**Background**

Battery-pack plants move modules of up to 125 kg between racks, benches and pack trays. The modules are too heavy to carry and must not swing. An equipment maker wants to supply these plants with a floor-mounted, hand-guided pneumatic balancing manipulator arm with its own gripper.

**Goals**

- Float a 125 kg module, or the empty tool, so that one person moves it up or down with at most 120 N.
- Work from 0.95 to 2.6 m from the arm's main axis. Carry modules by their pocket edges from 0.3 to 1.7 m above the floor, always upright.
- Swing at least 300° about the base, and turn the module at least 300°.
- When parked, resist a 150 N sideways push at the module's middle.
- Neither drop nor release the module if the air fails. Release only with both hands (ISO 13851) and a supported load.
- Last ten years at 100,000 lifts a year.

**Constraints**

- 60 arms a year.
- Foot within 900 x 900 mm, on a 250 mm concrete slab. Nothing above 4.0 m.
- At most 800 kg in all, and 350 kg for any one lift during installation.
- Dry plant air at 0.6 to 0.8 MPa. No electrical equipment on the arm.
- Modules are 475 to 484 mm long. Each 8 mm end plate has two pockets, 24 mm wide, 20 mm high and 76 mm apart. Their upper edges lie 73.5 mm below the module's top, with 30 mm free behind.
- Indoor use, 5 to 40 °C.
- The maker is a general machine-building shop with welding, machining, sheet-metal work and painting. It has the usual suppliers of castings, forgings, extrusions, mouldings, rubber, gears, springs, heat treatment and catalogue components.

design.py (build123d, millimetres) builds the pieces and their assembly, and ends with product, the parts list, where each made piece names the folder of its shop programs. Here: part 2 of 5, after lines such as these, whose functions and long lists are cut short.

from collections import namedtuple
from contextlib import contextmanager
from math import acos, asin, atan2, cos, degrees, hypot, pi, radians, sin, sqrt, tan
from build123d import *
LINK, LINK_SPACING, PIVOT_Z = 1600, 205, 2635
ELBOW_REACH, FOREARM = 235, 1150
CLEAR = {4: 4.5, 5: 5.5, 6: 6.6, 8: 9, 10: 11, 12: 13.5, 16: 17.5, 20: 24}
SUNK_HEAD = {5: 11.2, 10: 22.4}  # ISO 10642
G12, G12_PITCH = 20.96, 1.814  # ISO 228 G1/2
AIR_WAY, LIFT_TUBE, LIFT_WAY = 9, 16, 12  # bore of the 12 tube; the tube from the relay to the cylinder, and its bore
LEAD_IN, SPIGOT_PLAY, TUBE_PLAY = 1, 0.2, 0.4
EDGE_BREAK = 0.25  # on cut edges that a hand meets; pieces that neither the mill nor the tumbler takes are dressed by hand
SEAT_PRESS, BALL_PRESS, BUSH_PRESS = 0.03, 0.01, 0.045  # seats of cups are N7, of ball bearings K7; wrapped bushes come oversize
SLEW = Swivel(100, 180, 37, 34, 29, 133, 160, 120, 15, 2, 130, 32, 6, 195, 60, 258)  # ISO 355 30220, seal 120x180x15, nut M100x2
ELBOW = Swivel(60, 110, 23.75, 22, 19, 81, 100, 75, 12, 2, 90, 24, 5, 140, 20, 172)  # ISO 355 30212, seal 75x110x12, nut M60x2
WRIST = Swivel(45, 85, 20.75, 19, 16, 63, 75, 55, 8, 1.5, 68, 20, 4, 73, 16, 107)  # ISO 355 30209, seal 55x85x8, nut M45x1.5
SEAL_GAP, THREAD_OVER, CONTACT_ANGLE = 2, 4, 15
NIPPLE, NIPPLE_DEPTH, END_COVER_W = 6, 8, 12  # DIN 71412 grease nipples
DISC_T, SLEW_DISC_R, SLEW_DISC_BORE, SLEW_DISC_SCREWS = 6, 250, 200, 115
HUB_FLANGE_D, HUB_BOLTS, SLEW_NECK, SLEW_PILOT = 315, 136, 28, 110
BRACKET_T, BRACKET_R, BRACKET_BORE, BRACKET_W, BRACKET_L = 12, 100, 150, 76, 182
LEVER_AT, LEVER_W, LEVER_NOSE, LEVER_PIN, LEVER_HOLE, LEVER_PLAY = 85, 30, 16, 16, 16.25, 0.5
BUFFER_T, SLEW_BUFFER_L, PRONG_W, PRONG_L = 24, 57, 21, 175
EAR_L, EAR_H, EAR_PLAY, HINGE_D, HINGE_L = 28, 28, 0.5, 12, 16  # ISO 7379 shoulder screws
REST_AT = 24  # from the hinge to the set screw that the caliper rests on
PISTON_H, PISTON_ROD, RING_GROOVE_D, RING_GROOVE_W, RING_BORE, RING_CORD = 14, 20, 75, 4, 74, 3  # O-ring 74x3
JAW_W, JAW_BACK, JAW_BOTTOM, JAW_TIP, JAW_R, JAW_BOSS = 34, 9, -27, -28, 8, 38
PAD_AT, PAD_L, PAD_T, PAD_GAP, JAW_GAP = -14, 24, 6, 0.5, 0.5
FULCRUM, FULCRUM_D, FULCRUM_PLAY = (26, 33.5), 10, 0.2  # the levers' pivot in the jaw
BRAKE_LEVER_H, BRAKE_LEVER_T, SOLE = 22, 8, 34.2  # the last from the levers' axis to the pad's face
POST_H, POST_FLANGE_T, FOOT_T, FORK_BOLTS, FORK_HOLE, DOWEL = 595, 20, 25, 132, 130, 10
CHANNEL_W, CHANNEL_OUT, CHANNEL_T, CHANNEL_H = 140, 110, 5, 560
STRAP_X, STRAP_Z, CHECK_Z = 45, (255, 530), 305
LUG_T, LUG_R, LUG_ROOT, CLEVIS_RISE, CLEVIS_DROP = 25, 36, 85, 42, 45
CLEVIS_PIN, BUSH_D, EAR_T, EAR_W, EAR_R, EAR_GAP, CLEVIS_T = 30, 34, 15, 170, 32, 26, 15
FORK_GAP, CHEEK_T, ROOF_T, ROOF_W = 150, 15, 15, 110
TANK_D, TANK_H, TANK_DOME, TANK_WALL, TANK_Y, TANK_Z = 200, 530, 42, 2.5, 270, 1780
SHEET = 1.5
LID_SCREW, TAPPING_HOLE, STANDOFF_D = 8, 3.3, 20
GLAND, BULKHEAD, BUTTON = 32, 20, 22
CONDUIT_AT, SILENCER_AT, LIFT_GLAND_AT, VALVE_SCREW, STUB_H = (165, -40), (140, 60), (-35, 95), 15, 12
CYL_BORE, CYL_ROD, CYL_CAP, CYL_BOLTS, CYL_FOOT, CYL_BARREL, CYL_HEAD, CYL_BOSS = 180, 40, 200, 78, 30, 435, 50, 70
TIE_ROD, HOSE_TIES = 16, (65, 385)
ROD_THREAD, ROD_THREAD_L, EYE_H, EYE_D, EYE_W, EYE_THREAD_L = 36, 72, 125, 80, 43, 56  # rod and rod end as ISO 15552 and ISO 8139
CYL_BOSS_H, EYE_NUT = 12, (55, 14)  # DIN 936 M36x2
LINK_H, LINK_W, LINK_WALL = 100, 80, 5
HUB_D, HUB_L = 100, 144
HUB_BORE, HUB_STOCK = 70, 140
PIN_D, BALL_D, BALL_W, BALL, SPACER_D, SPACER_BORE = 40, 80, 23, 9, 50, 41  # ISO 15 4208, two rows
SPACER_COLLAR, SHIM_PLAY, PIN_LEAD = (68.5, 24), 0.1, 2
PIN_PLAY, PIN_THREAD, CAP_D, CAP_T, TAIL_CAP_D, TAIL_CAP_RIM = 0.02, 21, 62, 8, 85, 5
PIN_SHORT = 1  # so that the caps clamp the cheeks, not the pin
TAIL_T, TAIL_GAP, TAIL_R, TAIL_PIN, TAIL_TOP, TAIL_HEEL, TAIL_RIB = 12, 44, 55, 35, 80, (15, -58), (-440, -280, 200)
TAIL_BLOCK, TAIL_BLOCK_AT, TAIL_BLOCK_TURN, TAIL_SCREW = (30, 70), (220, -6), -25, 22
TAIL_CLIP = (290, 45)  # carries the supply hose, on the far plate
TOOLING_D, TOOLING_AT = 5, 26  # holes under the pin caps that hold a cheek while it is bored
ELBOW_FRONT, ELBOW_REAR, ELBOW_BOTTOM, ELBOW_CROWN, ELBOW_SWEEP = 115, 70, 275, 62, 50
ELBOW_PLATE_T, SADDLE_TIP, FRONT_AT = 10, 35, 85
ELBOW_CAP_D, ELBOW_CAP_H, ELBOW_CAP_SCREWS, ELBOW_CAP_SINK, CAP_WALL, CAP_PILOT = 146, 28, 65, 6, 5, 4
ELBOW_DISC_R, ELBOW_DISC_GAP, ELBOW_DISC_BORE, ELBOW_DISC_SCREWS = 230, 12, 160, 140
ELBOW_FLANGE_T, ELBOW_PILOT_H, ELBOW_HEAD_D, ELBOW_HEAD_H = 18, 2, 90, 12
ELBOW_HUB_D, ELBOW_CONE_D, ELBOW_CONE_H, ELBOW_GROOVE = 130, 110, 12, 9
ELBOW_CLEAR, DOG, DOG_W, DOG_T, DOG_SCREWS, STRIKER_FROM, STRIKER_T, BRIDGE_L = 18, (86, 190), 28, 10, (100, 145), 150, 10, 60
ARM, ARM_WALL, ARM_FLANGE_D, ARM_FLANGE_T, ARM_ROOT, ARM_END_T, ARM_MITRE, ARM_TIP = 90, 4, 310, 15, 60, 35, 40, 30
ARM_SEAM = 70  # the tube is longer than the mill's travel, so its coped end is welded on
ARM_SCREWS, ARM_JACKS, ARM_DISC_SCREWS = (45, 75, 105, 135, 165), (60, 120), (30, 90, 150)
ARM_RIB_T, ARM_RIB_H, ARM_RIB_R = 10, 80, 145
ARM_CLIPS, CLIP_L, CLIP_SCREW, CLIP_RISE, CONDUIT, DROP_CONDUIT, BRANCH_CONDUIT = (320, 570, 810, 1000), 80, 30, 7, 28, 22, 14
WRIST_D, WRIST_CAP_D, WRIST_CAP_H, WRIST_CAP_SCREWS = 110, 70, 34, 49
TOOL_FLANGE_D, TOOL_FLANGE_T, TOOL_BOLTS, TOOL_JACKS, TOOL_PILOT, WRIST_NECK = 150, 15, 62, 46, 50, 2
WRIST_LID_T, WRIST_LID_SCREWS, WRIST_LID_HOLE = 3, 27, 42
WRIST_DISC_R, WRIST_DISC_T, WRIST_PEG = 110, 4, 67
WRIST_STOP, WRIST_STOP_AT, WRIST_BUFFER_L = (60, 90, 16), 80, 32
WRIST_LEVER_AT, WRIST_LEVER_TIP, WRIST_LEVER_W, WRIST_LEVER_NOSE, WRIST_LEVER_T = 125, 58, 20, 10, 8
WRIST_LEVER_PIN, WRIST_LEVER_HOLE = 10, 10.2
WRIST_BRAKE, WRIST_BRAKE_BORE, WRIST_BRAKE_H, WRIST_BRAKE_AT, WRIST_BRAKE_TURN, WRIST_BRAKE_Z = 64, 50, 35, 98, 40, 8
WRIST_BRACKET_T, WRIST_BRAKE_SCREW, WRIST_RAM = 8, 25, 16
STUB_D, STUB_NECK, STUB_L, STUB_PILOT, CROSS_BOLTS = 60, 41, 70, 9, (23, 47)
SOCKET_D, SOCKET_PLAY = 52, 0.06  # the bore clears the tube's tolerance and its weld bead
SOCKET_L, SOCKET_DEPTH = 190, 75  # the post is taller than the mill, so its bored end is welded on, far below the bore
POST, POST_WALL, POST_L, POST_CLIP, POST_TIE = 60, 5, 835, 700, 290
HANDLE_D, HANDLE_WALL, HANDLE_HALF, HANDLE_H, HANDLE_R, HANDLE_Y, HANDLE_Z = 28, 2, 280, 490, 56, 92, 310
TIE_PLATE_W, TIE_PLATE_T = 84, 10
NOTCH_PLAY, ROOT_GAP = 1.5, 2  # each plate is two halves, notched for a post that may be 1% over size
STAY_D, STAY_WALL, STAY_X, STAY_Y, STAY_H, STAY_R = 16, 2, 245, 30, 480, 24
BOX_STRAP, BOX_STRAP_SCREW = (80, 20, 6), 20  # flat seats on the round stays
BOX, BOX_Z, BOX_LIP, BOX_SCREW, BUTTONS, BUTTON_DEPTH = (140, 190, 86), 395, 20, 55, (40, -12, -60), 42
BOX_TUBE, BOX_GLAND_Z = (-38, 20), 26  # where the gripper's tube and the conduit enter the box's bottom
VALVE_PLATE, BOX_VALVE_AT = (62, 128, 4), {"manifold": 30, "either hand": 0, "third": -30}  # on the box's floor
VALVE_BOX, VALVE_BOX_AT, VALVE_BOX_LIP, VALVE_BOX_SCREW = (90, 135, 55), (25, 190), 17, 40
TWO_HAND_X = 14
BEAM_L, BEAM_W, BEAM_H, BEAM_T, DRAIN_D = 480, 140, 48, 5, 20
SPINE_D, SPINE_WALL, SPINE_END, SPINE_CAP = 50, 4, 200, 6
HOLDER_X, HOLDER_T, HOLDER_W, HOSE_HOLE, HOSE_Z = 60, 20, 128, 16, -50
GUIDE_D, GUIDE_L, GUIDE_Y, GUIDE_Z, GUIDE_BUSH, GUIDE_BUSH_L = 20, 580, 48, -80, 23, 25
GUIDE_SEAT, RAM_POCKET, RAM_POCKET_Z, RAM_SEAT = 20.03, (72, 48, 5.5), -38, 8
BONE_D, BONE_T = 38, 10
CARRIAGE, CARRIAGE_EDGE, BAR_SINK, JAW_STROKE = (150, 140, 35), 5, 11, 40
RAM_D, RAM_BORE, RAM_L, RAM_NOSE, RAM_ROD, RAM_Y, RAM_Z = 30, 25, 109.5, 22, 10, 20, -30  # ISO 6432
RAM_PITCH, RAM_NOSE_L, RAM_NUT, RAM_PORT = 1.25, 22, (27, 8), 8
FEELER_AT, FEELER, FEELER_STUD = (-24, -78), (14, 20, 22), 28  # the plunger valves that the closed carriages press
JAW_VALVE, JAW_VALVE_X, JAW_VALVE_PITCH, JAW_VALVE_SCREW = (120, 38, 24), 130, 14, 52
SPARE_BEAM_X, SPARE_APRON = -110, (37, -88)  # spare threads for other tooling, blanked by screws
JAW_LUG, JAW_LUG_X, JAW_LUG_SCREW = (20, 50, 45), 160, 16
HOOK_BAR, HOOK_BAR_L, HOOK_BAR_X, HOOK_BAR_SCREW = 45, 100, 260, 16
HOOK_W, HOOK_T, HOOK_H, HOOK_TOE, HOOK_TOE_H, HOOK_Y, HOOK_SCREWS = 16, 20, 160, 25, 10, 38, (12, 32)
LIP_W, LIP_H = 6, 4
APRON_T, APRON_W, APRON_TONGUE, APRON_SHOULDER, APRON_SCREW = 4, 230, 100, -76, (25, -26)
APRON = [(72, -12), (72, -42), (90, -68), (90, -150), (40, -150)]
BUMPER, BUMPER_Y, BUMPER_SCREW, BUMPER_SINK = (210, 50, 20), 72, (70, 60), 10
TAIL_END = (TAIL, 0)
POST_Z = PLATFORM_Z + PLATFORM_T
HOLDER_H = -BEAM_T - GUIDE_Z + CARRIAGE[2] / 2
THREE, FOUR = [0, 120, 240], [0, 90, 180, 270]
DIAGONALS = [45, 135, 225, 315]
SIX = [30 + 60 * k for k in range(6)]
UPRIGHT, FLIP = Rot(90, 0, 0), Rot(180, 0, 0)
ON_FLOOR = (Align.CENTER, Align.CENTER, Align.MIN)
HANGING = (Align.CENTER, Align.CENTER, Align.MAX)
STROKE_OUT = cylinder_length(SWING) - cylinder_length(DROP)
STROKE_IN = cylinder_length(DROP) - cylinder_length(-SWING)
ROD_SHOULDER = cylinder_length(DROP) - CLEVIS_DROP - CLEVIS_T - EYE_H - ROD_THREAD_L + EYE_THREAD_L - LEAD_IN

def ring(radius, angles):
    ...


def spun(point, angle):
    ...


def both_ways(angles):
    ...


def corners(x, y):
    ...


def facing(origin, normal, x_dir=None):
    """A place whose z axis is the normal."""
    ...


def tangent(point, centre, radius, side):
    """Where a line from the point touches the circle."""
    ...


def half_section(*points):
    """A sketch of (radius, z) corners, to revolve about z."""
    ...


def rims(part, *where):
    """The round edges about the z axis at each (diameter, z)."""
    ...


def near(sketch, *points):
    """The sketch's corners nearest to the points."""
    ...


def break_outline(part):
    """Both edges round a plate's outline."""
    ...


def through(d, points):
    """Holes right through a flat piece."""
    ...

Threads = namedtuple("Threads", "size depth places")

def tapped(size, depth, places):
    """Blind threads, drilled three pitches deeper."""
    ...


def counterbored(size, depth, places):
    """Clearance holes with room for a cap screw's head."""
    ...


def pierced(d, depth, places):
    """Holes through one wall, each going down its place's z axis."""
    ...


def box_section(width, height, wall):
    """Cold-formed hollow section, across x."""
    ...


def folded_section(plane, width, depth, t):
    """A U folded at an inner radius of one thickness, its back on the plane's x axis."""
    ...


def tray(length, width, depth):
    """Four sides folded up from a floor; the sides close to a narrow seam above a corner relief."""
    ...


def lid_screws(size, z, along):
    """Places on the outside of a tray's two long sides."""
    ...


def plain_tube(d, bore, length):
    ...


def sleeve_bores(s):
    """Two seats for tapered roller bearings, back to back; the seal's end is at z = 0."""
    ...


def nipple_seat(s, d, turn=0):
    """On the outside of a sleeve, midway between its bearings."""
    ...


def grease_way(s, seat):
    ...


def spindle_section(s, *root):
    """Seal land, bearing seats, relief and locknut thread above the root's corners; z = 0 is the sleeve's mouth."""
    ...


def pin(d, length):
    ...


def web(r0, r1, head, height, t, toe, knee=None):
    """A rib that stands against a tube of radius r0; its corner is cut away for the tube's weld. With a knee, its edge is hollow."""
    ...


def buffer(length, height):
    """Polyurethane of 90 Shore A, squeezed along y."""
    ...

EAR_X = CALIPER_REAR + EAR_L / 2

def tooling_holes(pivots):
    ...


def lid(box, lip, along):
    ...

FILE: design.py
def make_link_hub():
    with BuildPart() as part:
        with Locations((0, 0, HUB_L / 2)):  # a flat for the square-cut tube, which is too long to cope on the mill
            Box(HUB_D / 2, LINK_H, LINK_W, align=(Align.MAX, Align.CENTER, Align.CENTER))
        Cylinder(HUB_STOCK / 2, HUB_L, align=ON_FLOOR, mode=Mode.INTERSECT)
        Cylinder(HUB_D / 2, HUB_L, align=ON_FLOOR)
        Hole(HUB_BORE / 2)
        pierced(BALL_D - BALL_PRESS, BALL_W, [Pos(0, 0, HUB_L), FLIP])
        chamfer(rims(part, *[(d, z) for d in (HUB_D, BALL_D - BALL_PRESS) for z in (0, HUB_L)]), LEAD_IN)
    return part.part


def make_hub_spacer():
    """Its collar keeps it on the hub's axis until the pin comes through."""
    length = HUB_L - 2 * BALL_W
    with BuildPart() as part:
        Cylinder(SPACER_D / 2, length, align=ON_FLOOR)
        with Locations((0, 0, length / 2)):
            Cylinder(SPACER_COLLAR[0] / 2, SPACER_COLLAR[1])
        Hole(SPACER_BORE / 2)
    return part.part


def make_shim_pack():  # picked to fill the welded gap but for a play, which the pin's caps take up
    return plain_tube(SPACER_D, PIN_D + SPIGOT_PLAY, (FORK_GAP - SHIM_PLAY - HUB_L) / 2)


TAIL_BLOCK_PLACE = Pos(*TAIL_BLOCK_AT) * Rot(0, 0, TAIL_BLOCK_TURN)
TAIL_SCREWS = [(TAIL_BLOCK_PLACE * Pos(0, y)).position for y in both_ways([TAIL_SCREW])]
TAIL_CLIP_SCREWS = [(TAIL_CLIP[0] + x, TAIL_CLIP[1]) for x in both_ways([CLIP_SCREW])]


def make_tail_plate():
    """Lies on the upper link as a rib, wraps the hub and ends in the cylinder's eye."""
    tip, rise, crest = TAIL_RIB
    heel, back = TAIL_HEEL, (crest, TAIL_TOP)
    with BuildPart() as part:
        with BuildSketch():
            Polygon((tip, LINK_H / 2), (0, LINK_H / 2), (heel[0], 0), heel, tangent(heel, TAIL_END, TAIL_R, 1),
                    tangent(back, TAIL_END, TAIL_R, -1), back, (rise, TAIL_TOP), (tip, LINK_H / 2 + 6), align=None)
            Circle(HUB_D / 2, mode=Mode.SUBTRACT)
            with Locations(TAIL_END):
                Circle(TAIL_R)
                Circle(TAIL_PIN / 2, mode=Mode.SUBTRACT)
        extrude(amount=TAIL_T)
        through(CLEAR[10], TAIL_SCREWS)
        through(4, TAIL_CLIP_SCREWS)
    return part.part


def make_tail_block():
    with BuildPart() as part:
        Box(*TAIL_BLOCK, TAIL_GAP, align=ON_FLOOR)
        through(10, [(0, y) for y in both_ways([TAIL_SCREW])])
    return part.part


def make_link_pin():
    return pin(PIN_D, FORK_GAP + 2 * CHEEK_T - PIN_SHORT)


def make_tail_pin():
    return pin(TAIL_PIN, TAIL_GAP + 2 * TAIL_T)


def make_clevis_pin():
    return pin(CLEVIS_PIN, EAR_GAP + 2 * EAR_T)


def make_pin_cap():
    with BuildPart() as part:
        Cylinder(CAP_D / 2, CAP_T, align=ON_FLOOR)
        chamfer(rims(part, (CAP_D, CAP_T)), 1.5)
        Hole(CLEAR[12] / 2)
    return part.part


def make_tail_cap():
    with BuildPart() as part:
        Cylinder(TAIL_CAP_D / 2, TAIL_CAP_RIM, align=ON_FLOOR)
        Cylinder(CAP_D / 2, CAP_T, align=ON_FLOOR)
        chamfer(rims(part, (TAIL_CAP_D, TAIL_CAP_RIM), (CAP_D, CAP_T)), LEAD_IN)
        Hole(CLEAR[12] / 2)
    return part.part


# ================================================================ elbow
ELBOW_PIVOTS = [(0, 0), (0, -LINK_SPACING)]
FRONT_H = ELBOW.length - 2 * ELBOW_PLATE_T
ELBOW_CAP_THREADS = Threads(6, 12, [(*p, ELBOW.length) for p in ring(ELBOW_CAP_SCREWS, DIAGONALS)])
ELBOW_FLANGE_Z = -ELBOW_DISC_GAP - DISC_T - ELBOW_FLANGE_T
ELBOW_NIPPLE = nipple_seat(ELBOW, FORK_GAP)
DOG_HOLES = [(x, 0) for x in DOG_SCREWS]
REST_KEY = (-(ELBOW_DISC_R + EAR_X + REST_AT), 0)


def make_elbow_cheek():
    front, deck, inset = -ELBOW_REACH - ELBOW_FRONT, ELBOW.length - ELBOW_BOTTOM, ELBOW_REAR - ELBOW_CROWN
    with BuildPart() as part:
        with BuildSketch() as outline:
            with BuildLine():
                crown = CenterArc((inset, -inset), ELBOW_CROWN, 0, 90 + ELBOW_SWEEP)
                sweep_down = JernArc(crown @ 1, crown % 1, ((crown @ 1).Y - deck) / (1 - cos(radians(ELBOW_SWEEP))), -ELBOW_SWEEP)
                Polyline(sweep_down @ 1, (front, deck), (front, -ELBOW_BOTTOM), (ELBOW_REAR, -ELBOW_BOTTOM), crown @ 0)
            make_face()
            fillet(near(outline, (ELBOW_REAR, -ELBOW_BOTTOM)), ELBOW_REAR)
            fillet(near(outline, (front, -ELBOW_BOTTOM)), 20)
        extrude(amount=CHEEK_T)
        through(PIN_D, ELBOW_PIVOTS)
        through(TOOLING_D, tooling_holes(ELBOW_PIVOTS))
    return part.part


def make_elbow_sleeve():
    with BuildPart() as part:
        Cylinder(FORK_GAP / 2, ELBOW.length, align=ON_FLOOR)
        revolve(sleeve_bores(ELBOW), Axis.Z, mode=Mode.SUBTRACT)
        chamfer(rims(part, *[(ELBOW.outer - SEAT_PRESS, z) for z in (0, ELBOW.length)]), LEAD_IN)
        tapped(*ELBOW_CAP_THREADS)
        grease_way(ELBOW, ELBOW_NIPPLE)
    return part.part


def make_elbow_saddle():
    with BuildPart() as part:
        with BuildSketch():
            with Locations((SADDLE_TIP, 0)):
                Rectangle(ELBOW_FRONT - SADDLE_TIP, FORK_GAP, align=(Align.MIN, Align.CENTER))
            Circle(FORK_GAP / 2, mode=Mode.SUBTRACT)
        extrude(amount=ELBOW_PLATE_T)
    return part.part


def make_elbow_front():
    with BuildPart() as part:
        Box(FORK_GAP, FRONT_H, ELBOW_PLATE_T, align=ON_FLOOR)
    return part.part


def make_elbow_bridge():
    with BuildPart() as part:
        Box(BRIDGE_L, FORK_GAP, ELBOW_PLATE_T, align=ON_FLOOR)
    return part.part


def make_elbow_striker():
    """A wedge under the bridge, with a buffer on each flank; x = 0 is the elbow's axis."""
    flank = [spun((x, -DOG_W / 2 - BUFFER_T), ELBOW_CLEAR) for x in (STRIKER_FROM, DOG[1])]
    with BuildPart() as part:
        with BuildSketch():
            Polygon(*[(x, -y) for x, y in flank], *flank[::-1], align=None)
        extrude(amount=STRIKER_T)
    return part.part


def make_elbow_buffer():  # takes 22 J, the loaded forearm at 0.5 m/s
    return buffer(DOG[1] - STRIKER_FROM, STRIKER_T)


def make_elbow_dog():
    """x = 0 is the elbow's axis."""
    with BuildPart() as part:
        with Locations((DOG[0], 0)):
            Box(DOG[1] - DOG[0], DOG_W, DOG_T, align=(Align.MIN, Align.CENTER, Align.MIN))
        with Locations(*[(*p, DOG_T) for p in DOG_HOLES]):
            CounterSinkHole(CLEAR[10] / 2, SUNK_HEAD[10] / 2, counter_sink_angle=90)
    return part.part


def make_elbow_cap():
    with BuildPart() as part:
        Cylinder(ELBOW_CAP_D / 2, ELBOW_CAP_H, align=ON_FLOOR)
        Cylinder((ELBOW.outer - SPIGOT_PLAY) / 2, CAP_PILOT, align=HANGING)
        pierced(ELBOW.shoulder, ELBOW_CAP_H - CAP_WALL + CAP_PILOT, [(0, 0, ELBOW_CAP_H - CAP_WALL)])
        chamfer(rims(part, (ELBOW_CAP_D, ELBOW_CAP_H), (ELBOW.outer - SPIGOT_PLAY, -CAP_PILOT)), LEAD_IN)
        counterbored(6, ELBOW_CAP_SINK, [(*p, ELBOW_CAP_H) for p in ring(ELBOW_CAP_SCREWS, DIAGONALS)])
    return part.part


def make_elbow_spindle():
    """Turned in one piece with the flange's hub, so that the weld lies well out from the neck. Its head centres the forearm's flange."""
    end, top = ELBOW_FLANGE_Z - ELBOW_HEAD_H, ELBOW_FLANGE_Z + ELBOW_FLANGE_T + ELBOW_PILOT_H
    head = [(ELBOW_HEAD_D / 2 - LEAD_IN, end), (ELBOW_HEAD_D / 2, end + LEAD_IN), (ELBOW_HEAD_D / 2, ELBOW_FLANGE_Z)]
    hub = [(ELBOW_HUB_D / 2, ELBOW_FLANGE_Z), (ELBOW_HUB_D / 2, top), (ELBOW_CONE_D / 2, top), (ELBOW.seal_d / 2, top + ELBOW_CONE_H)]
    with BuildPart() as part:
        revolve(spindle_section(ELBOW, *head, *hub), Axis.Z)
    return part.part


def make_elbow_flange():
    """Welded right through to the spindle's hub, from a groove on each side. Both faces are turned after that, flush with the hub.
    The weld bears 60 MPa under the rated load, of which 40 come and go."""
    pilot, bore, top = ELBOW_DISC_BORE - TUBE_PLAY, ELBOW_HUB_D + SPIGOT_PLAY, ELBOW_FLANGE_T + ELBOW_PILOT_H
    with BuildPart() as part:
        Cylinder(HUB_FLANGE_D / 2, ELBOW_FLANGE_T, align=ON_FLOOR)
        Cylinder(pilot / 2, top, align=ON_FLOOR)
        Hole(bore / 2)
        chamfer(rims(part, (HUB_FLANGE_D, 0), (HUB_FLANGE_D, ELBOW_FLANGE_T)), LEAD_IN)
        chamfer(rims(part, (bore, 0), (bore, top)), ELBOW_GROOVE)
        chamfer(rims(part, (pilot, top)), LEAD_IN / 2)
        through(12, ring(HUB_BOLTS, both_ways(ARM_SCREWS)))
        through(8, ring(ELBOW_DISC_SCREWS, both_ways(ARM_DISC_SCREWS)))
        through(10, DOG_HOLES)
    return part.part


def make_elbow_disc():
    with BuildPart() as part:
        Cylinder(ELBOW_DISC_R, DISC_T, align=ON_FLOOR)
        Hole(ELBOW_DISC_BORE / 2)
        through(CLEAR[8], ring(ELBOW_DISC_SCREWS, both_ways(ARM_DISC_SCREWS)))
        through(CLEAR[10], DOG_HOLES)
        through(CLEAR[6], [REST_KEY])  # for the key that sets the caliper's rest
    return part.part


# ================================================================ forearm and tool swivel
ARM_CLIP_THREADS = Threads(4, ARM_WALL, [facing((x + side, -ARM / 2, 0), (0, -1, 0)) for x in ARM_CLIPS for side in both_ways([CLIP_SCREW])])
WRIST_CAP_THREADS = Threads(4, 8, [(*p, WRIST.length) for p in ring(WRIST_CAP_SCREWS, DIAGONALS)])
WRIST_NIPPLE = nipple_seat(WRIST, WRIST_D, 103)


def make_forearm_flange():
    with BuildPart() as part:
        Cylinder(ARM_FLANGE_D / 2, ARM_FLANGE_T, align=ON_FLOOR)
        break_outline(part)
        Hole((ELBOW_HEAD_D + 0.5) / 2)
        through(CLEAR[12], ring(HUB_BOLTS, both_ways(ARM_SCREWS)))
        through(12, ring(HUB_BOLTS, both_ways(ARM_JACKS)))  # jacking screws level the forearm
    return part.part


def make_forearm_tube():
    with BuildPart() as part:
        extrude(box_section(ARM, ARM, ARM_WALL).moved(Pos(-ARM_ROOT, 0, 0)), amount=ARM_ROOT + FOREARM - ARM_SEAM)
        pierced(*ARM_CLIP_THREADS)
    return part.part


def make_forearm_saddle():
    with BuildPart() as part:
        extrude(box_section(ARM, ARM, ARM_WALL).moved(Pos(-ARM_SEAM, 0, 0)), amount=ARM_SEAM - ARM_TIP)
        Hole(WRIST_D / 2)
    return part.part


def make_forearm_end():
    """Closes the tube's root; drawn on its side."""
    with BuildPart() as part:
        with BuildSketch():
            Polygon((0, -ARM / 2), (0, ARM / 2), (-ARM_END_T, ARM / 2), (-ARM_END_T, ARM_END_T * tan(radians(ARM_MITRE)) - ARM / 2), align=None)
        extrude(amount=ARM)
    return part.part


def make_forearm_rib():
    return web(ARM / 2, ARM_RIB_R, ARM / 2 + 30, ARM_RIB_H, ARM_RIB_T, 10)


def make_swivel_housing():
    with BuildPart() as part:
        Cylinder(WRIST_D / 2, WRIST.length, align=ON_FLOOR)
        revolve(sleeve_bores(WRIST), Axis.Z, mode=Mode.SUBTRACT)
        chamfer(rims(part, *[(WRIST.outer - SEAT_PRESS, z) for z in (0, WRIST.length)]), LEAD_IN)
        tapped(*WRIST_CAP_THREADS)
        grease_way(WRIST, WRIST_NIPPLE)
    return part.part


WRIST_LID_Z = WRIST_CAP_H - WRIST_LID_T
WRIST_LID_THREADS = Threads(4, CAP_WALL, [(*p, WRIST_LID_Z) for p in ring(WRIST_LID_SCREWS, FOUR)])


def make_swivel_cap():
    with BuildPart() as part:
        Cylinder(WRIST_D / 2, CAP_WALL - 1, align=ON_FLOOR)
        Cylinder(WRIST_CAP_D / 2, WRIST_LID_Z, align=ON_FLOOR)
        pierced(WRIST_CAP_D - 2 * CAP_WALL, WRIST_LID_Z - CAP_WALL, [(0, 0, WRIST_LID_Z - CAP_WALL)])
        Hole(WRIST_LID_HOLE / 2)
        chamfer(rims(part, (WRIST_CAP_D, WRIST_LID_Z)), LEAD_IN)
        through(CLEAR[4], ring(WRIST_CAP_SCREWS, DIAGONALS))
        pierced(*WRIST_LID_THREADS)
    return part.part


def make_swivel_lid():
    with BuildPart() as part:
        Cylinder(WRIST_CAP_D / 2, WRIST_LID_T, align=ON_FLOOR)
        through(CLEAR[4], ring(WRIST_LID_SCREWS, FOUR))
    return part.part


WRIST_STOP_FLOOR, WRIST_STOP_SLOT = WRIST_STOP[2] - WRIST_LEVER_T, WRIST_LEVER_W + 2 * BUFFER_T


def make_swivel_stop():
    """A channel, drawn on its back; x = 0 is the swivel's axis."""
    outward = (Align.MIN, Align.CENTER, Align.MIN)
    with BuildPart() as part:
        with Locations((WRIST_STOP_AT, 0)):
            Box(*WRIST_STOP, align=outward)
        with Locations((WRIST_STOP_AT, 0, WRIST_STOP_FLOOR)):
            Box(WRIST_STOP[0], WRIST_STOP_SLOT, WRIST_LEVER_T, align=outward, mode=Mode.SUBTRACT)
        through(8, [(WRIST_LEVER_AT, 0)])
    return part.part


def make_swivel_lever():
    """The peg meets its nose, and it gives 10 degrees of swivel into a buffer: 7 J, the loaded tool at 0.5 m/s at the handles,
    with 1.1 kN on the peg. x = 0 is the swivel's axis."""
    step = (WRIST_LEVER_W - WRIST_LEVER_NOSE) / 2
    side = [(WRIST_LEVER_TIP, WRIST_LEVER_NOSE / 2), (WRIST_STOP_AT - step, WRIST_LEVER_NOSE / 2),
            (WRIST_STOP_AT, WRIST_LEVER_W / 2), (WRIST_LEVER_AT, WRIST_LEVER_W / 2)]
    with BuildPart() as part:
        with BuildSketch():
            Polygon(*[(x, -y) for x, y in side], *side[::-1], align=None)
            with Locations((WRIST_LEVER_AT, 0)):
                Circle(WRIST_LEVER_W / 2)
        extrude(amount=WRIST_LEVER_T)
        through(WRIST_LEVER_HOLE, [(WRIST_LEVER_AT, 0)])
    return part.part


def make_swivel_buffer():
    return buffer(WRIST_BUFFER_L, WRIST_LEVER_T)


WRIST_BRAKE_SCREWS = [(WRIST_BRAKE_SCREW, -WRIST_BRAKE_SCREW), (-WRIST_BRAKE_SCREW, WRIST_BRAKE_SCREW)]


def make_swivel_bracket():
    with BuildPart() as part:
        with BuildSketch() as outline:
            Rectangle(WRIST_BRAKE_AT + WRIST_BRAKE / 2 + 4, WRIST_BRAKE + 8, align=(Align.MIN, Align.CENTER))
            fillet(outline.vertices().group_by(Axis.X)[-1], 6)
            Circle(WRIST_D / 2, mode=Mode.SUBTRACT)
        extrude(amount=WRIST_BRACKET_T)
        through(CLEAR[5], [(WRIST_BRAKE_AT + x, y) for x, y in WRIST_BRAKE_SCREWS])
        through(16, [(WRIST_BRAKE_AT, 0)])  # the brake's air fitting
    return part.part


WRIST_FLANGE_Z = -WRIST_NECK - TOOL_FLANGE_T


def make_swivel_spindle():
    """Its flange is the tool flange: six M10 on a 124 circle, pilot 50."""
    end, r = WRIST_FLANGE_Z - WRIST_DISC_T - CAP_PILOT, TOOL_FLANGE_D / 2
    root = [(TOOL_PILOT / 2 - LEAD_IN, end), (TOOL_PILOT / 2, end + LEAD_IN), (TOOL_PILOT / 2, WRIST_FLANGE_Z), (r, WRIST_FLANGE_Z),
            (r, -WRIST_NECK - LEAD_IN), (r - LEAD_IN, -WRIST_NECK), (WRIST.seal_d / 2, -WRIST_NECK)]
    with BuildPart() as part:
        revolve(spindle_section(WRIST, *root), Axis.Z)
        through(10, ring(TOOL_BOLTS, SIX))
        through(8, [(WRIST_PEG, 0)])
    return part.part


def make_swivel_disc():
    with BuildPart() as part:
        Cylinder(WRIST_DISC_R, WRIST_DISC_T, align=ON_FLOOR)
        Hole((TOOL_PILOT + 0.4) / 2)
        through(CLEAR[10], ring(TOOL_BOLTS, SIX))
    return part.part


def make_tool_flange():
    with BuildPart() as part:
        Cylinder(TOOL_FLANGE_D / 2, TOOL_FLANGE_T, align=ON_FLOOR)
        Hole((TOOL_PILOT + 0.4) / 2)
        through(CLEAR[10], ring(TOOL_BOLTS, SIX))
        through(8, ring(TOOL_JACKS, THREE))  # jacking screws plumb the post
    return part.part


def cross_bolts(top, out):
    """The two bolts through post and stub, below the post's top."""
    return [facing((0, -out, top - CROSS_BOLTS[0]), (0, -1, 0)), facing((-out, 0, top - CROSS_BOLTS[1]), (-1, 0, 0))]

def make_post_stub():
    """z = 0 is the shoulder that the post meets."""
    plug = SOCKET_D - SOCKET_PLAY
    with BuildPart() as part:
        Cylinder(plug / 2, STUB_L, align=HANGING)
        Cylinder(STUB_D / 2, STUB_NECK, align=ON_FLOOR)
        Cylinder(TOOL_PILOT / 2, STUB_NECK + STUB_PILOT, align=ON_FLOOR)
        chamfer(rims(part, (plug, -STUB_L), (TOOL_PILOT, STUB_NECK + STUB_PILOT)), LEAD_IN)
        pierced(CLEAR[10], POST, cross_bolts(0, POST / 2))
    return part.part


# ================================================================ post and handles
POST_CLIP_THREADS = Threads(4, POST_WALL, [facing((-POST / 2, 0, POST_CLIP - POST_L + SOCKET_L + side), (-1, 0, 0))
                                           for side in both_ways([CLIP_SCREW])])


def post_tube(length):
    extrude(box_section(POST, POST, POST_WALL).moved(Rot(0, -90, 0)), amount=length, dir=(0, 0, 1))


def make_drop_post():
    with BuildPart() as part:
        post_tube(POST_L - SOCKET_L)
    return part.part


def make_post_socket():
    with BuildPart() as part:
        post_tube(SOCKET_L)
        pierced(SOCKET_D, SOCKET_DEPTH, [(0, 0, SOCKET_L)])
        pierced(CLEAR[10], POST, cross_bolts(SOCKET_L, POST / 2))
        pierced(*POST_CLIP_THREADS)
    return part.part


def make_handle_plate():
    """It goes onto the post from the side, and is welded to it and to the opposite half; y = 0 is the post's middle."""
    with BuildPart() as part:
        with BuildSketch():
            with Locations((0, ROOT_GAP / 2)):
                Rectangle(TIE_PLATE_W, HANDLE_Y - HANDLE_D / 2 - ROOT_GAP / 2, align=(Align.CENTER, Align.MIN))
            RectangleRounded(POST + NOTCH_PLAY, POST, POST_WALL, mode=Mode.SUBTRACT)
        extrude(amount=TIE_PLATE_T)
    return part.part


def bent_u(d, wall, leg, height, radius):
    """A tube bent to a U whose open ends are on the y axis."""
    with BuildPart() as part:
        with BuildLine() as path:
            FilletPolyline((0, -height / 2), (leg, -height / 2), (leg, height / 2), (0, height / 2), radius=radius)
        with BuildSketch(Plane((0, -height / 2, 0), z_dir=(1, 0, 0))):
            Circle(d / 2)
            Circle(d / 2 - wall, mode=Mode.SUBTRACT)
        sweep(path=path.line)
    return part.part


def make_handle_bow():
    return bent_u(HANDLE_D, HANDLE_WALL, HANDLE_HALF, HANDLE_H, HANDLE_R)


STAY_LEG = HANDLE_Y - HANDLE_D / 2 - STAY_Y
STRAP_HOLES = [(x, 0) for x in both_ways([BOX_STRAP_SCREW])]


def make_handle_stay():
    return bent_u(STAY_D, STAY_WALL, STAY_LEG, STAY_H, STAY_R)


def make_box_strap():
    with BuildPart() as part:
        Box(*BOX_STRAP, align=ON_FLOOR)
        through(5, STRAP_HOLES)
    return part.part


BOX_SCREWS, VALVE_BOX_SCREWS = corners(BOX_STRAP_SCREW, BOX_SCREW), corners(BOX_STRAP_SCREW, VALVE_BOX_SCREW)
BOX_DECK = SHEET + VALVE_PLATE[2]
BOX_VALVE_SCREWS = [(x, y) for y in BOX_VALVE_AT.values() for x in both_ways([VALVE_SCREW])]
TWO_HAND_SCREWS = [(TWO_HAND_X + x, 0) for x in both_ways([VALVE_SCREW])]
BOX_LID_SCREWS, VALVE_BOX_LID_SCREWS = (both_ways([box[1] / 2 - 14]) for box in (BOX, VALVE_BOX))
# the valve box's glands stand in line with the left button box's
VALVE_BOX_PORTS = [facing((-VALVE_BOX_AT[0], way * VALVE_BOX[1] / 2, BOX_GLAND_Z), (0, way, 0), (0, 0, 1)) for way in (1, -1)]
BOX_BUTTONS = [facing((way * BOX[0] / 2, y, BUTTON_DEPTH), (way, 0, 0), (0, 1, 0)) for way in (1, -1) for y in BUTTONS]
BOX_PORTS = {"gland": facing((0, -BOX[1] / 2, BOX_GLAND_Z), (0, -1, 0)),
             "tube": facing((BOX_TUBE[0], -BOX[1] / 2, BOX_TUBE[1]), (0, -1, 0)),
             "top": facing((0, BOX[1] / 2, BUTTON_DEPTH), (0, 1, 0))}


def make_button_box():
    with BuildPart() as part:
        tray(*BOX)
        through(CLEAR[5], BOX_SCREWS)
        pierced(BUTTON + 0.5, SHEET, BOX_BUTTONS)  # IEC 60947-5-1 22 mm panel holes
        pierced(GLAND + 0.5, SHEET, [BOX_PORTS["gland"]])
        pierced(BULKHEAD + 0.5, SHEET, [BOX_PORTS["tube"], BOX_PORTS["top"]])
        pierced(TAPPING_HOLE, SHEET, lid_screws(BOX, BOX[2] - LID_SCREW, BOX_LID_SCREWS))
    return part.part


def make_valve_plate():
    """Carries a button box's valves. It is drawn on its face: the countersinks lie toward the box's floor."""
    with BuildPart() as part:
        with BuildSketch():
            RectangleRounded(*VALVE_PLATE[:2], 5)
        extrude(amount=VALVE_PLATE[2])
        through(CLEAR[5], BOX_SCREWS)
        with Locations(*[(*p, VALVE_PLATE[2]) for p in BOX_VALVE_SCREWS]):
            CounterSinkHole(CLEAR[5] / 2, SUNK_HEAD[5] / 2, counter_sink_angle=90)
    return part.part


def make_box_lid():
    return lid(BOX, BOX_LIP, BOX_LID_SCREWS)


def make_valve_box():
    """Under the left button box; it holds the two-hand valve."""
    with BuildPart() as part:
        tray(*VALVE_BOX)
        through(CLEAR[5], VALVE_BOX_SCREWS + TWO_HAND_SCREWS)
        pierced(BULKHEAD + 0.5, SHEET, VALVE_BOX_PORTS)
        pierced(TAPPING_HOLE, SHEET, lid_screws(VALVE_BOX, VALVE_BOX[2] - LID_SCREW, VALVE_BOX_LID_SCREWS))
    return part.part


def make_valve_box_lid():
    return lid(VALVE_BOX, VALVE_BOX_LIP, VALVE_BOX_LID_SCREWS)


# ================================================================ gripper
APRON_THREADS = Threads(5, BEAM_T, [facing((x, way * BEAM_W / 2, -APRON_SCREW[1]), (0, way, 0))
                                    for x in both_ways(APRON_SCREW[:1]) for way in (1, -1)])


def on_flank(*xs):
    """Places on the near flank of the channel, as it is drawn."""
    return [facing((x, BEAM_W / 2, -APRON_SCREW[1]), (0, 1, 0)) for x in xs]


JAW_VALVE_PORTS = [JAW_VALVE_PITCH * (k - 2.5) for k in range(6)]
JAW_VALVE_WAYS = on_flank(*[JAW_VALVE_X + x for x in JAW_VALVE_PORTS])
FLANK_THREADS = Threads(5, BEAM_T, on_flank(SPARE_BEAM_X, *[JAW_VALVE_X + x for x in both_ways([JAW_VALVE_SCREW])]))


def make_gripper_beam():
    """A channel, drawn on its back."""
    with BuildPart() as part:
        extrude(folded_section(Plane.YZ, BEAM_W, BEAM_H, BEAM_T), amount=BEAM_L / 2, both=True)
        cut_faces = part.faces().filter_by(Axis.X) + part.faces().group_by(Axis.Z)[-1]
        chamfer([e for face in cut_faces for e in face.edges()], EDGE_BREAK)
        through(CLEAR[8], corners(HOLDER_X, GUIDE_Y))
        through(DRAIN_D, [(0, 0)])  # drains the post
        pierced(*APRON_THREADS)
        pierced(*FLANK_THREADS)
        pierced(CLEAR[10], BEAM_T, JAW_VALVE_WAYS)
    return part.part


def make_spine_tube():
    return plain_tube(SPINE_D, SPINE_D - 2 * SPINE_WALL, SPINE_END - SPINE_CAP - POST / 2)


def make_spine_cap():
    with BuildPart() as part:
        Cylinder(SPINE_D / 2, SPINE_CAP, align=ON_FLOOR)
    return part.part


HOLDER_BOTTOM = -BEAM_T - HOLDER_H
HOLDER_THREADS = Threads(8, 18, [facing((x, -BEAM_T, HOLDER_T / 2), (0, 1, 0)) for x in both_ways([GUIDE_Y])])
ROD_SET_THREADS = Threads(6, CARRIAGE[2] / 2, [facing((x, HOLDER_BOTTOM, HOLDER_T / 2), (0, -1, 0)) for x in both_ways([GUIDE_Y])])
SENSOR_THREAD = Threads(12, 20, [facing((0, HOLDER_BOTTOM, HOLDER_T / 2), (0, -1, 0))])
GUIDE_THREADS = Threads(6, 14, [Pos(0, 0, GUIDE_L), FLIP])


def make_rod_holder():
    """Drawn flat: x is across the gripper, y is its z. Holds both guide rods, one jaw cylinder and two plunger valves.
    The other cylinder's tail passes through it, and the pocket takes the ends of both with their elbows."""
    with BuildPart() as part:
        with BuildSketch() as outline:
            with Locations((0, -BEAM_T)):
                Rectangle(HOLDER_W, HOLDER_H, align=(Align.CENTER, Align.MAX))
            chamfer(outline.vertices(), 5)
        extrude(amount=HOLDER_T)
        through(GUIDE_SEAT, [(x, GUIDE_Z) for x in both_ways([GUIDE_Y])])
        through(RAM_NOSE + 0.5, [(x, RAM_Z) for x in both_ways([RAM_Y])])
        with BuildSketch():
            with Locations((0, RAM_POCKET_Z)):
                RectangleRounded(*RAM_POCKET)
        extrude(amount=RAM_SEAT, mode=Mode.SUBTRACT)
        through(HOSE_HOLE, [(x, HOSE_Z) for x in both_ways([GUIDE_Y])])
        through(CLEAR[8], [FEELER_AT])
        tapped(*HOLDER_THREADS)
        pierced(*ROD_SET_THREADS)
        tapped(*SENSOR_THREAD)
    return part.part


def make_guide_rod():
    with BuildPart() as part:
        Cylinder(GUIDE_D / 2, GUIDE_L, align=ON_FLOOR)
        chamfer(part.edges().filter_by(GeomType.CIRCLE), LEAD_IN)
        tapped(*GUIDE_THREADS)
    return part.part


def make_rod_plate():
    ends = [(x, 0) for x in both_ways([GUIDE_Y])]
    with BuildPart() as part:
        with BuildSketch() as outline:
            Rectangle(2 * GUIDE_Y, BONE_D / 2, align=(Align.CENTER, Align.MIN))
            with Locations(*ends):
                Circle(BONE_D / 2)
            fillet(near(outline, *[(x, 0) for x in both_ways([GUIDE_Y - BONE_D / 2])]), 6)
        extrude(amount=BONE_T)
        through(CLEAR[6], ends)
    return part.part


CARRIAGE_X = (GUIDE_L - CARRIAGE[0]) / 2
LUG_SCREWS = [(0, RAM_Y - JAW_LUG_SCREW), (0, RAM_Y - 2 * JAW_LUG_SCREW)]
LUG_RAM_Z = RAM_Z - GUIDE_Z - CARRIAGE[2] / 2
LUG_THREADS = Threads(6, 14, [(JAW_LUG_X - CARRIAGE_X + x, y, CARRIAGE[2] / 2) for x, y in LUG_SCREWS])
RAM_THREAD = Threads(RAM_ROD, JAW_LUG[0], [facing((JAW_LUG[0] / 2, RAM_Y, LUG_RAM_Z), (1, 0, 0))])
BAR_SCREWS = [(HOOK_BAR_X - CARRIAGE_X, y, CARRIAGE[2] / 2) for y in both_ways([HOOK_BAR_SCREW])]
BAR_THREADS = Threads(10, 19, [(0, y, 0) for y in both_ways([HOOK_BAR_SCREW])])
HOOK_THREADS = Threads(8, 18, [facing((HOOK_BAR / 2, y, -z), (1, 0, 0)) for y in both_ways([HOOK_Y]) for z in HOOK_SCREWS])
HOOK_HOLES = [facing((HOOK_W, -z, HOOK_T / 2), (1, 0, 0)) for z in HOOK_SCREWS]


def make_carriage():
    length, width, height = CARRIAGE
    with BuildPart() as part:
        Box(length, width, height)
        chamfer(part.edges().filter_by(Axis.X).group_by(Axis.Z)[-1], CARRIAGE_EDGE)
        pierced(GUIDE_BUSH, length, [facing((length / 2, y, 0), (1, 0, 0)) for y in both_ways([GUIDE_Y])])
        tapped(*LUG_THREADS)
        counterbored(10, BAR_SINK, BAR_SCREWS)
    return part.part


def make_jaw_lug():
    with BuildPart() as part:
        with Locations((0, RAM_Y - JAW_LUG_SCREW + 2)):
            Box(*JAW_LUG, align=ON_FLOOR)
        through(CLEAR[6], LUG_SCREWS)
        pierced(*RAM_THREAD)
    return part.part


def make_hook_bar():
    with BuildPart() as part:
        Box(HOOK_BAR, HOOK_BAR_L, HOOK_BAR, align=HANGING)
        tapped(*BAR_THREADS)
        tapped(*HOOK_THREADS)
    return part.part


HOOK_BOTTOM = -HOOK_H - 4


def make_hook():
    """Drawn flat: the toe points to -x, and y = 0 is the hook bar's top. The four toes enter pockets 24 wide in the end plates of a
    module that is 475 to 484 long, which keep it from sliding across. Their lips stand up behind the pockets' rims: a knock can push
    one jaw open, but the other, which lies on its closed stop, keeps the module from following."""
    bottom, seat, tip = HOOK_BOTTOM, HOOK_BOTTOM + HOOK_TOE_H, -HOOK_TOE
    lip = [(tip + LIP_W, seat), (tip + LIP_W, seat + LIP_H), (tip + LIP_H / 2, seat + LIP_H), (tip, seat + LIP_H / 2)]
    with BuildPart() as part:
        with BuildSketch() as outline:
            Polygon((0, -2), (0, seat), *lip, (tip, bottom), (HOOK_W, bottom), (HOOK_W, -2), align=None)
            fillet(near(outline, (0, seat), (HOOK_W, bottom)), 3)
        extrude(amount=HOOK_T)
        pierced(CLEAR[8], HOOK_W, HOOK_HOLES)
    return part.part


BUMPER_SCREWS = [(x, BUMPER_SCREW[1]) for x in both_ways(BUMPER_SCREW[:1])]
BUMPER_Z = APRON[-1][1] - APRON_T / 2
BUMPER_HOLES = [Pos(*p, BUMPER_Z) * FLIP for p in BUMPER_SCREWS]
APRON_HOLES = [facing((x, BEAM_W / 2 + APRON_T, APRON_SCREW[1]), (0, 1, 0)) for x in both_ways(APRON_SCREW[:1])]
SPARE_THREADS = Threads(4, APRON_T, [facing((x, APRON[2][0] + APRON_T / 2, SPARE_APRON[1]), (0, 1, 0)) for x in both_ways(SPARE_APRON[:1])])


def make_pad_bracket():
    with BuildPart() as part:
        with BuildSketch(Plane.YZ):
            with BuildLine():
                FilletPolyline(*APRON, radius=1.5 * APRON_T)
            trace(line_width=APRON_T)
        extrude(amount=APRON_W / 2, both=True)
        with Locations(*[(x, 0, APRON_SHOULDER) for x in both_ways([(APRON_TONGUE + APRON_W) / 2])]):
            Box(APRON_W, APRON_W, APRON_W, align=ON_FLOOR, mode=Mode.SUBTRACT)
        pierced(CLEAR[5], APRON_T, APRON_HOLES + BUMPER_HOLES)
        pierced(*SPARE_THREADS)
    return part.part


def make_bumper_pad():
    with BuildPart() as part:
        with Locations((0, BUMPER_Y)):
            Box(*BUMPER, align=ON_FLOOR)
        counterbored(5, BUMPER_SINK, [Pos(*p) * FLIP for p in BUMPER_SCREWS])
    return part.part


# ================================================================ standard parts
CAP_HEAD = {4: (7, 3), 5: (8.5, 4), 6: (10, 5), 8: (13, 6), 10: (16, 8), 12: (18, 10), 16: (24, 14)}  # head, key
BUTTON_HEAD = {4: (7.6, 2.2, 2.5), 5: (9.5, 2.75, 3), 6: (10.5, 3.3, 4), 8: (14, 4.4, 5)}  # head, height, key
NUT = {5: (8, 4.7), 6: (10, 5.2), 8: (13, 6.8), 10: (16, 8.4), 12: (18, 10.8), 16: (24, 14.8), 20: (30, 18)}  # across flats, height
WASHER = {8: (8.4, 16, 1.6), 16: (17, 30, 3), 20: (21, 37, 3)}


def hexagon(across, height, z=0, mode=Mode.ADD):
    with BuildSketch(Plane.XY.offset(z)) as sketch:
        RegularPolygon(across / 2, 6, major_radius=False)
    extrude(sketch.sketch, amount=height, mode=mode)


def shank(size, length):
    return [(0, -length), (size / 2 - 0.5, -length), (size / 2, 0.5 - length), (size / 2, 0)]


def make_screw(size, length):
    head, key = CAP_HEAD[size]
    with BuildPart() as part:
        revolve(half_section(*shank(size, length), (head / 2, 0), (head / 2, 0.9 * size), (0.44 * head, size), (0, size)), Axis.Z)
        hexagon(key, -0.55 * size, size, Mode.SUBTRACT)
    return part.part


def make_button_screw(size, length):
    head, height, key = BUTTON_HEAD[size]
    with BuildPart() as part:
        revolve(half_section(*shank(size, length), (head / 2, 0), (head / 2, 0.15 * height), (0.45 * head, 0.4 * height),
                             (0.62 * key, height), (0, height)), Axis.Z)
        hexagon(key, -0.6 * height, height, Mode.SUBTRACT)
    return part.part


def make_countersunk_screw(size, length):
    with BuildPart() as part:
        revolve(half_section(*shank(size, length)[:-1], (size / 2, (size - SUNK_HEAD[size]) / 2), (SUNK_HEAD[size] / 2, 0), (0, 0)), Axis.Z)
        hexagon(0.6 * size, -0.44 * size, 0, Mode.SUBTRACT)
    return part.part


def shoulder_screw(d, length, size, thread_length, head_height):
    """z = 0 is the face that its shoulder seats on."""
    r, head = (d - 0.05) / 2, 0.75 * d
    with BuildPart() as part:
        revolve(half_section(*shank(size, thread_length), (r, 0), (r, length), (head, length), (head, length + head_height),
                             (0, length + head_height)), Axis.Z)
        hexagon(d / 2, -0.55 * head_height, length + head_height, Mode.SUBTRACT)
    return part.part


def make_hinge_screw():
    return shoulder_screw(HINGE_D, HINGE_L, 10, 16, 9)


def make_fulcrum_screw():
    return shoulder_screw(FULCRUM_D, BRAKE_LEVER_T + LEVER_PLAY, 8, 11, 4)


def make_lever_screw():
    return shoulder_screw(LEVER_PIN, BRACKET_T + LEVER_PLAY, 12, 18, 7)


def make_swivel_lever_screw():
    return shoulder_screw(WRIST_LEVER_PIN, WRIST_LEVER_T + LEVER_PLAY, 8, 7, 5)


def make_hexagon_bolt(size, length):
    with BuildPart() as part:
        revolve(half_section(*shank(size, length), (0, 0)), Axis.Z)
        hexagon(NUT[size][0], 0.66 * size)
    return part.part


def make_set_screw(size, length):
    with BuildPart() as part:
        revolve(half_section(*shank(size, length), (0, 0)), Axis.Z)
        hexagon(size / 2, -size / 2, 0, Mode.SUBTRACT)
    return part.part


def make_stud(size, length):
    with BuildPart() as part:
        revolve(half_section(*shank(size, length), (0, 0)), Axis.Z)
    return part.part


def make_tapping_screw():
    with BuildPart() as part:
        revolve(half_section((0, -9.5), (0.4, -9.5), (2.1, -6.1), (2.1, 0), (4, 0), (4, 2), (2.6, 3.5), (0, 3.5)), Axis.Z)
    return part.part


def ring_nut(thread, across, height):
    with BuildPart() as part:
        hexagon(across, height)
        revolve(half_section((0, 0), (across / 2, 0), (0.58 * across, 0.1 * height), (0.58 * across, 0.9 * height),
                             (across / 2, height), (0, height)), Axis.Z, mode=Mode.INTERSECT)
        Hole(thread / 2)
    return part.part


def make_nut(size):
    return ring_nut(size, *NUT[size])


def make_thin_nut(size):
    return ring_nut(size, NUT[size][0], size / 2)


def make_eye_nut():
    return ring_nut(ROD_THREAD, *EYE_NUT)


def make_nose_nut():
    return ring_nut(RAM_NOSE, *RAM_NUT)


def make_grease_nipple():
    with BuildPart() as part:
        hexagon(7, 3)
        revolve(half_section(*shank(NIPPLE, 5.5), (2.2, 3), (2.2, 6), (3.25, 7.5), (2, 10), (0, 10)), Axis.Z)
    return part.part


def make_weld_nut():
    return ring_nut(8, 14, 6.5)


def make_washer(size):
    bore, d, t = WASHER[size]
    return plain_tube(d, bore, t)


def make_dowel():
    with BuildPart() as part:
        Cylinder(DOWEL / 2, 40, align=ON_FLOOR)
        chamfer(part.edges().filter_by(GeomType.CIRCLE), 1)
    return part.part


def make_piston_ring():
    with BuildPart() as part:
        Torus((RING_BORE + RING_CORD) / 2, RING_CORD / 2)
    return part.part


# ================================================================ bought units
def raceway(s, z):
    """The radius of a tapered roller bearing's outer race; the cone's back face is at z = 0."""
    return s.shoulder / 2 - 3 + (s.width - z) * tan(radians(CONTACT_ANGLE))


def make_cone(s):
    """Inner ring, rollers and cage."""
    face = s.width - s.cup
    with BuildPart() as part:
        revolve(half_section((s.bore / 2 + 1.5, 0), (s.rib / 2, 0), (s.rib / 2, face), (raceway(s, face) - 0.02, face),
                             (raceway(s, s.cone) - 0.02, s.cone), (s.bore / 2, s.cone), (s.bore / 2, 1.5)), Axis.Z)
    return part.part


def make_cup(s):
    face = s.width - s.cup
    with BuildPart() as part:
        revolve(half_section((raceway(s, face), face), (s.outer / 2, face), (s.outer / 2, s.width - 1.5),
                             (s.outer / 2 - 1.5, s.width), (raceway(s, s.width), s.width)), Axis.Z)
    return part.part


def make_seal(s):
    r, out, w = s.seal_d / 2, s.outer / 2, s.seal_w
    with BuildPart() as part:
        revolve(half_section((r + 2, 0), (out, 0), (out, w), (out - 3, w), (out - 3, 3), (r + 5, 3), (r + 4, w - 2), (r, w - 2), (r, w - 4)), Axis.Z)
    return part.part


def make_end_cover():
    """Keeps the grease in the pedestal; z = 0 is its closed face."""
    with BuildPart() as part:
        Cylinder(SLEW.outer / 2, END_COVER_W, align=ON_FLOOR)
        pierced(SLEW.outer - 6, END_COVER_W - 3, [(0, 0, END_COVER_W)])
    return part.part


def make_locknut(s):
    """It lies sunk in its sleeve, so it is set and locked from its face: a pin spanner turns it by four holes, and the four cap screws
    between them clamp it on the thread's flanks."""
    middle, (head, key) = (s.bore + s.nut_d) / 4, CAP_HEAD[s.lock]
    heads = [(*p, s.nut_w) for p in ring(middle, DIAGONALS)]
    with BuildPart() as part:
        Cylinder(s.nut_d / 2, s.nut_w, align=ON_FLOOR)
        chamfer(rims(part, (s.nut_d, 0)), 3)
        Hole(s.bore / 2)
        pierced(s.nut_w / 4, s.nut_w / 3, [(*p, s.nut_w) for p in ring(middle, FOUR)])
        pierced(head + 1, s.lock, heads)
        with Locations(*heads):
            Cylinder(head / 2, s.lock, align=HANGING)
        with BuildSketch(Plane.XY.offset(s.nut_w)):
            with Locations(*ring(middle, DIAGONALS)):
                RegularPolygon(key / 2, 6, major_radius=False)
        extrude(amount=-s.lock / 2, mode=Mode.SUBTRACT)
    return part.part


BALL_ROWS = [(0, 0, BALL_W / 2 + z) for z in both_ways([BALL / 2 + 0.5])]


def make_ball_bearing_inner():
    with BuildPart() as part:
        revolve(half_section((PIN_D / 2, 0), (26.3, 0), (26.3, BALL_W), (PIN_D / 2, BALL_W)), Axis.Z)
        chamfer(rims(part, (PIN_D, 0), (PIN_D, BALL_W)), 1)
        with Locations(*BALL_ROWS):
            Torus((PIN_D + BALL_D) / 4, BALL / 2 + 0.02, mode=Mode.SUBTRACT)
    return part.part


def make_ball_bearing_outer():
    """Outer ring, balls and seals."""
    with BuildPart() as part:
        revolve(half_section((26.35, 0.5), (35, 0.5), (35, 0), (BALL_D / 2, 0), (BALL_D / 2, BALL_W), (35, BALL_W),
                             (35, BALL_W - 0.5), (26.35, BALL_W - 0.5)), Axis.Z)
        chamfer(rims(part, (BALL_D, 0), (BALL_D, BALL_W)), 1)
        with Locations(*BALL_ROWS):
            Torus((PIN_D + BALL_D) / 4, BALL / 2)
    return part.part


def make_clevis_bush():
    return plain_tube(BUSH_D + BUSH_PRESS, CLEVIS_PIN + 0.04, LUG_T)


def make_guide_bush():
    return plain_tube(GUIDE_BUSH + BUSH_PRESS, GUIDE_D + 0.06, GUIDE_BUSH_L)


def make_brake_pad():
    with BuildPart() as part:
        Box(PAD_L, JAW_W, PAD_T, align=ON_FLOOR)
    return part.part


def stub(tube, places, height=STUB_H):
    """Push-in fittings, each along its place's z axis, with the socket for its tube."""
    with Locations(*places):
        Cylinder(tube / 2 + 3, height, align=ON_FLOOR)
    with Locations(*places):
        with Locations((0, 0, 2)):
            Cylinder(tube / 2, height, align=ON_FLOOR, mode=Mode.SUBTRACT)


IDLE_PORT = facing((0, CYL_CAP / 2, CYL_FOOT / 2), (0, 1, 0))


def make_cylinder_foot():
    with BuildPart() as part:
        with BuildSketch():
            RectangleRounded(CYL_CAP, CYL_CAP, 15)
        extrude(amount=CYL_FOOT)
        pierced(16, 24, [Pos(*p) * FLIP for p in corners(CYL_BOLTS, CYL_BOLTS)])
        pierced(G12, 14, [IDLE_PORT])
        pierced(LIFT_WAY, 48, [IDLE_PORT])
        pierced(LIFT_WAY + 2, CYL_FOOT / 2 + 8, [(0, 60, CYL_FOOT)])
    return part.part


def make_cylinder_barrel():
    with BuildPart() as part:
        Cylinder(CYL_BORE / 2 + 5, CYL_BARREL, align=ON_FLOOR)
        with Locations(*corners(CYL_BOLTS, CYL_BOLTS)):
            Cylinder(TIE_ROD / 2, CYL_BARREL, align=ON_FLOOR)
        for turn in (45, -45):  # lands join the tie rods to the barrel at both ends
            with Locations((0, 0, 0), (0, 0, CYL_BARREL - 10)):
                Box(2 * sqrt(2) * CYL_BOLTS, 5, 10, rotation=(0, 0, turn), align=ON_FLOOR)
        Hole(CYL_BORE / 2)
    return part.part


CYL_PORTS = [facing((x, CYL_CAP / 2, CYL_HEAD / 2), (0, 1, 0), (0, 0, -1)) for x in (-40, 40)]  # blocking valve, weight valve


def make_cylinder_head():
    with BuildPart() as part:
        with BuildSketch():
            RectangleRounded(CYL_CAP, CYL_CAP, 15)
        extrude(amount=CYL_HEAD)
        Cylinder(CYL_BOSS / 2, CYL_HEAD + CYL_BOSS_H, align=ON_FLOOR)
        Hole((CYL_ROD + 0.08) / 2)
        pierced(16, 24, [(*p, CYL_HEAD) for p in corners(CYL_BOLTS, CYL_BOLTS)])
        pierced(G12, 14, CYL_PORTS)
        pierced(LIFT_WAY, 48, CYL_PORTS)
        pierced(LIFT_WAY + 2, CYL_HEAD / 2 + 8, [Pos(port.position.X, 60) * FLIP for port in CYL_PORTS])
    return part.part


def make_cylinder_rod():
    bottom, top = CYL_FOOT + STROKE_IN, CYL_FOOT + CYL_BARREL - STROKE_OUT
    r, end = (CYL_BORE - 0.1) / 2, ROD_SHOULDER + ROD_THREAD_L
    with BuildPart() as part:
        revolve(half_section((0, bottom), (r, bottom), (r, top), (CYL_ROD / 2, top), (CYL_ROD / 2, ROD_SHOULDER),
                             (ROD_THREAD / 2, ROD_SHOULDER), (ROD_THREAD / 2, end), (0, end)), Axis.Z)
    return part.part


def make_rod_eye():
    with BuildPart() as part:
        Cylinder(25, EYE_H, align=ON_FLOOR)
        with Locations(Pos(0, 0, EYE_H) * UPRIGHT):
            Cylinder(EYE_D / 2, EYE_W)
        Box(2 * EYE_D, EYE_W, 2 * EYE_H, align=ON_FLOOR, mode=Mode.INTERSECT)
        hexagon(50, 20)
        pierced(TAIL_PIN + 0.03, EYE_D, [facing((0, EYE_D / 2, EYE_H), (0, 1, 0))])
        pierced(ROD_THREAD, EYE_THREAD_L, [FLIP])
    return part.part


TANK_BOSS, TANK_FOOT_T = 20, 5
TANK_FEET = [POST_Z + z - TANK_Z for z in STRAP_Z]


def make_reservoir():
    r, out = TANK_D / 2, TANK_Y - CHANNEL_OUT
    with BuildPart() as part:
        for z in TANK_FEET:
            with Locations((0, out, z)):
                Box(2 * STRAP_X + 30, TANK_FOOT_T, 30, align=(Align.CENTER, Align.MAX, Align.CENTER))
                Box(50, out - r + 20, 30, align=(Align.CENTER, Align.MAX, Align.CENTER))
            pierced(CLEAR[8], TANK_FOOT_T, [facing((x, out, z), (0, 1, 0)) for x in both_ways([STRAP_X])])
        with Locations((0, 0, -TANK_BOSS)):
            Cylinder(18, TANK_H + 2 * TANK_BOSS, align=ON_FLOOR)
        with Locations((0, 0, TANK_DOME), (0, 0, TANK_H - TANK_DOME)):  # girth welds
            Cylinder(r + 2, 7)
        for inset, mode in ((0, Mode.ADD), (TANK_WALL, Mode.SUBTRACT)):
            with BuildSketch(Plane.XZ) as shell:
                Polygon((0, inset), (20, inset), (r - inset, 14 + inset), (r - inset, TANK_H - 14 - inset),
                        (20, TANK_H - inset), (0, TANK_H - inset), align=None)
                fillet(shell.vertices().group_by(Axis.X)[-1], 30 - inset)
            revolve(axis=Axis.Z, mode=mode)
        Hole(G12 / 2)
    return part.part


TEE_Z, TEE_HALF = 24, 36


def make_tank_tee():
    """One leg takes the tube, the other is the relief valve."""
    with BuildPart() as part:
        Cylinder(G12 / 2, 12, align=HANGING)
        hexagon(24, 8)
        Cylinder(10, TEE_Z, align=ON_FLOOR)
        with Locations(Pos(0, 0, TEE_Z) * UPRIGHT):
            Cylinder(11, 2 * TEE_HALF)
        stub(12, [facing((0, way * TEE_HALF, TEE_Z), (0, way, 0)) for way in (1, -1)])
        pierced(12, TEE_Z + 18, [(0, 0, TEE_Z + 6)])
        pierced(AIR_WAY, TEE_HALF + 2, [facing((0, TEE_HALF + 2, TEE_Z), (0, 1, 0))])
    return part.part


def make_drain_valve():
    with BuildPart() as part:
        Cylinder(G12 / 2, 12, align=HANGING)
        hexagon(24, 6)
        Cylinder(7, 16, align=ON_FLOOR)
        with Locations((0, 0, 11)):  # lever, with an eye for a padlock
            Box(8, 40, 3, align=(Align.CENTER, Align.MAX, Align.CENTER))
        through(4, [(0, -34)])
    return part.part


FILTER_PORT_Z = -62
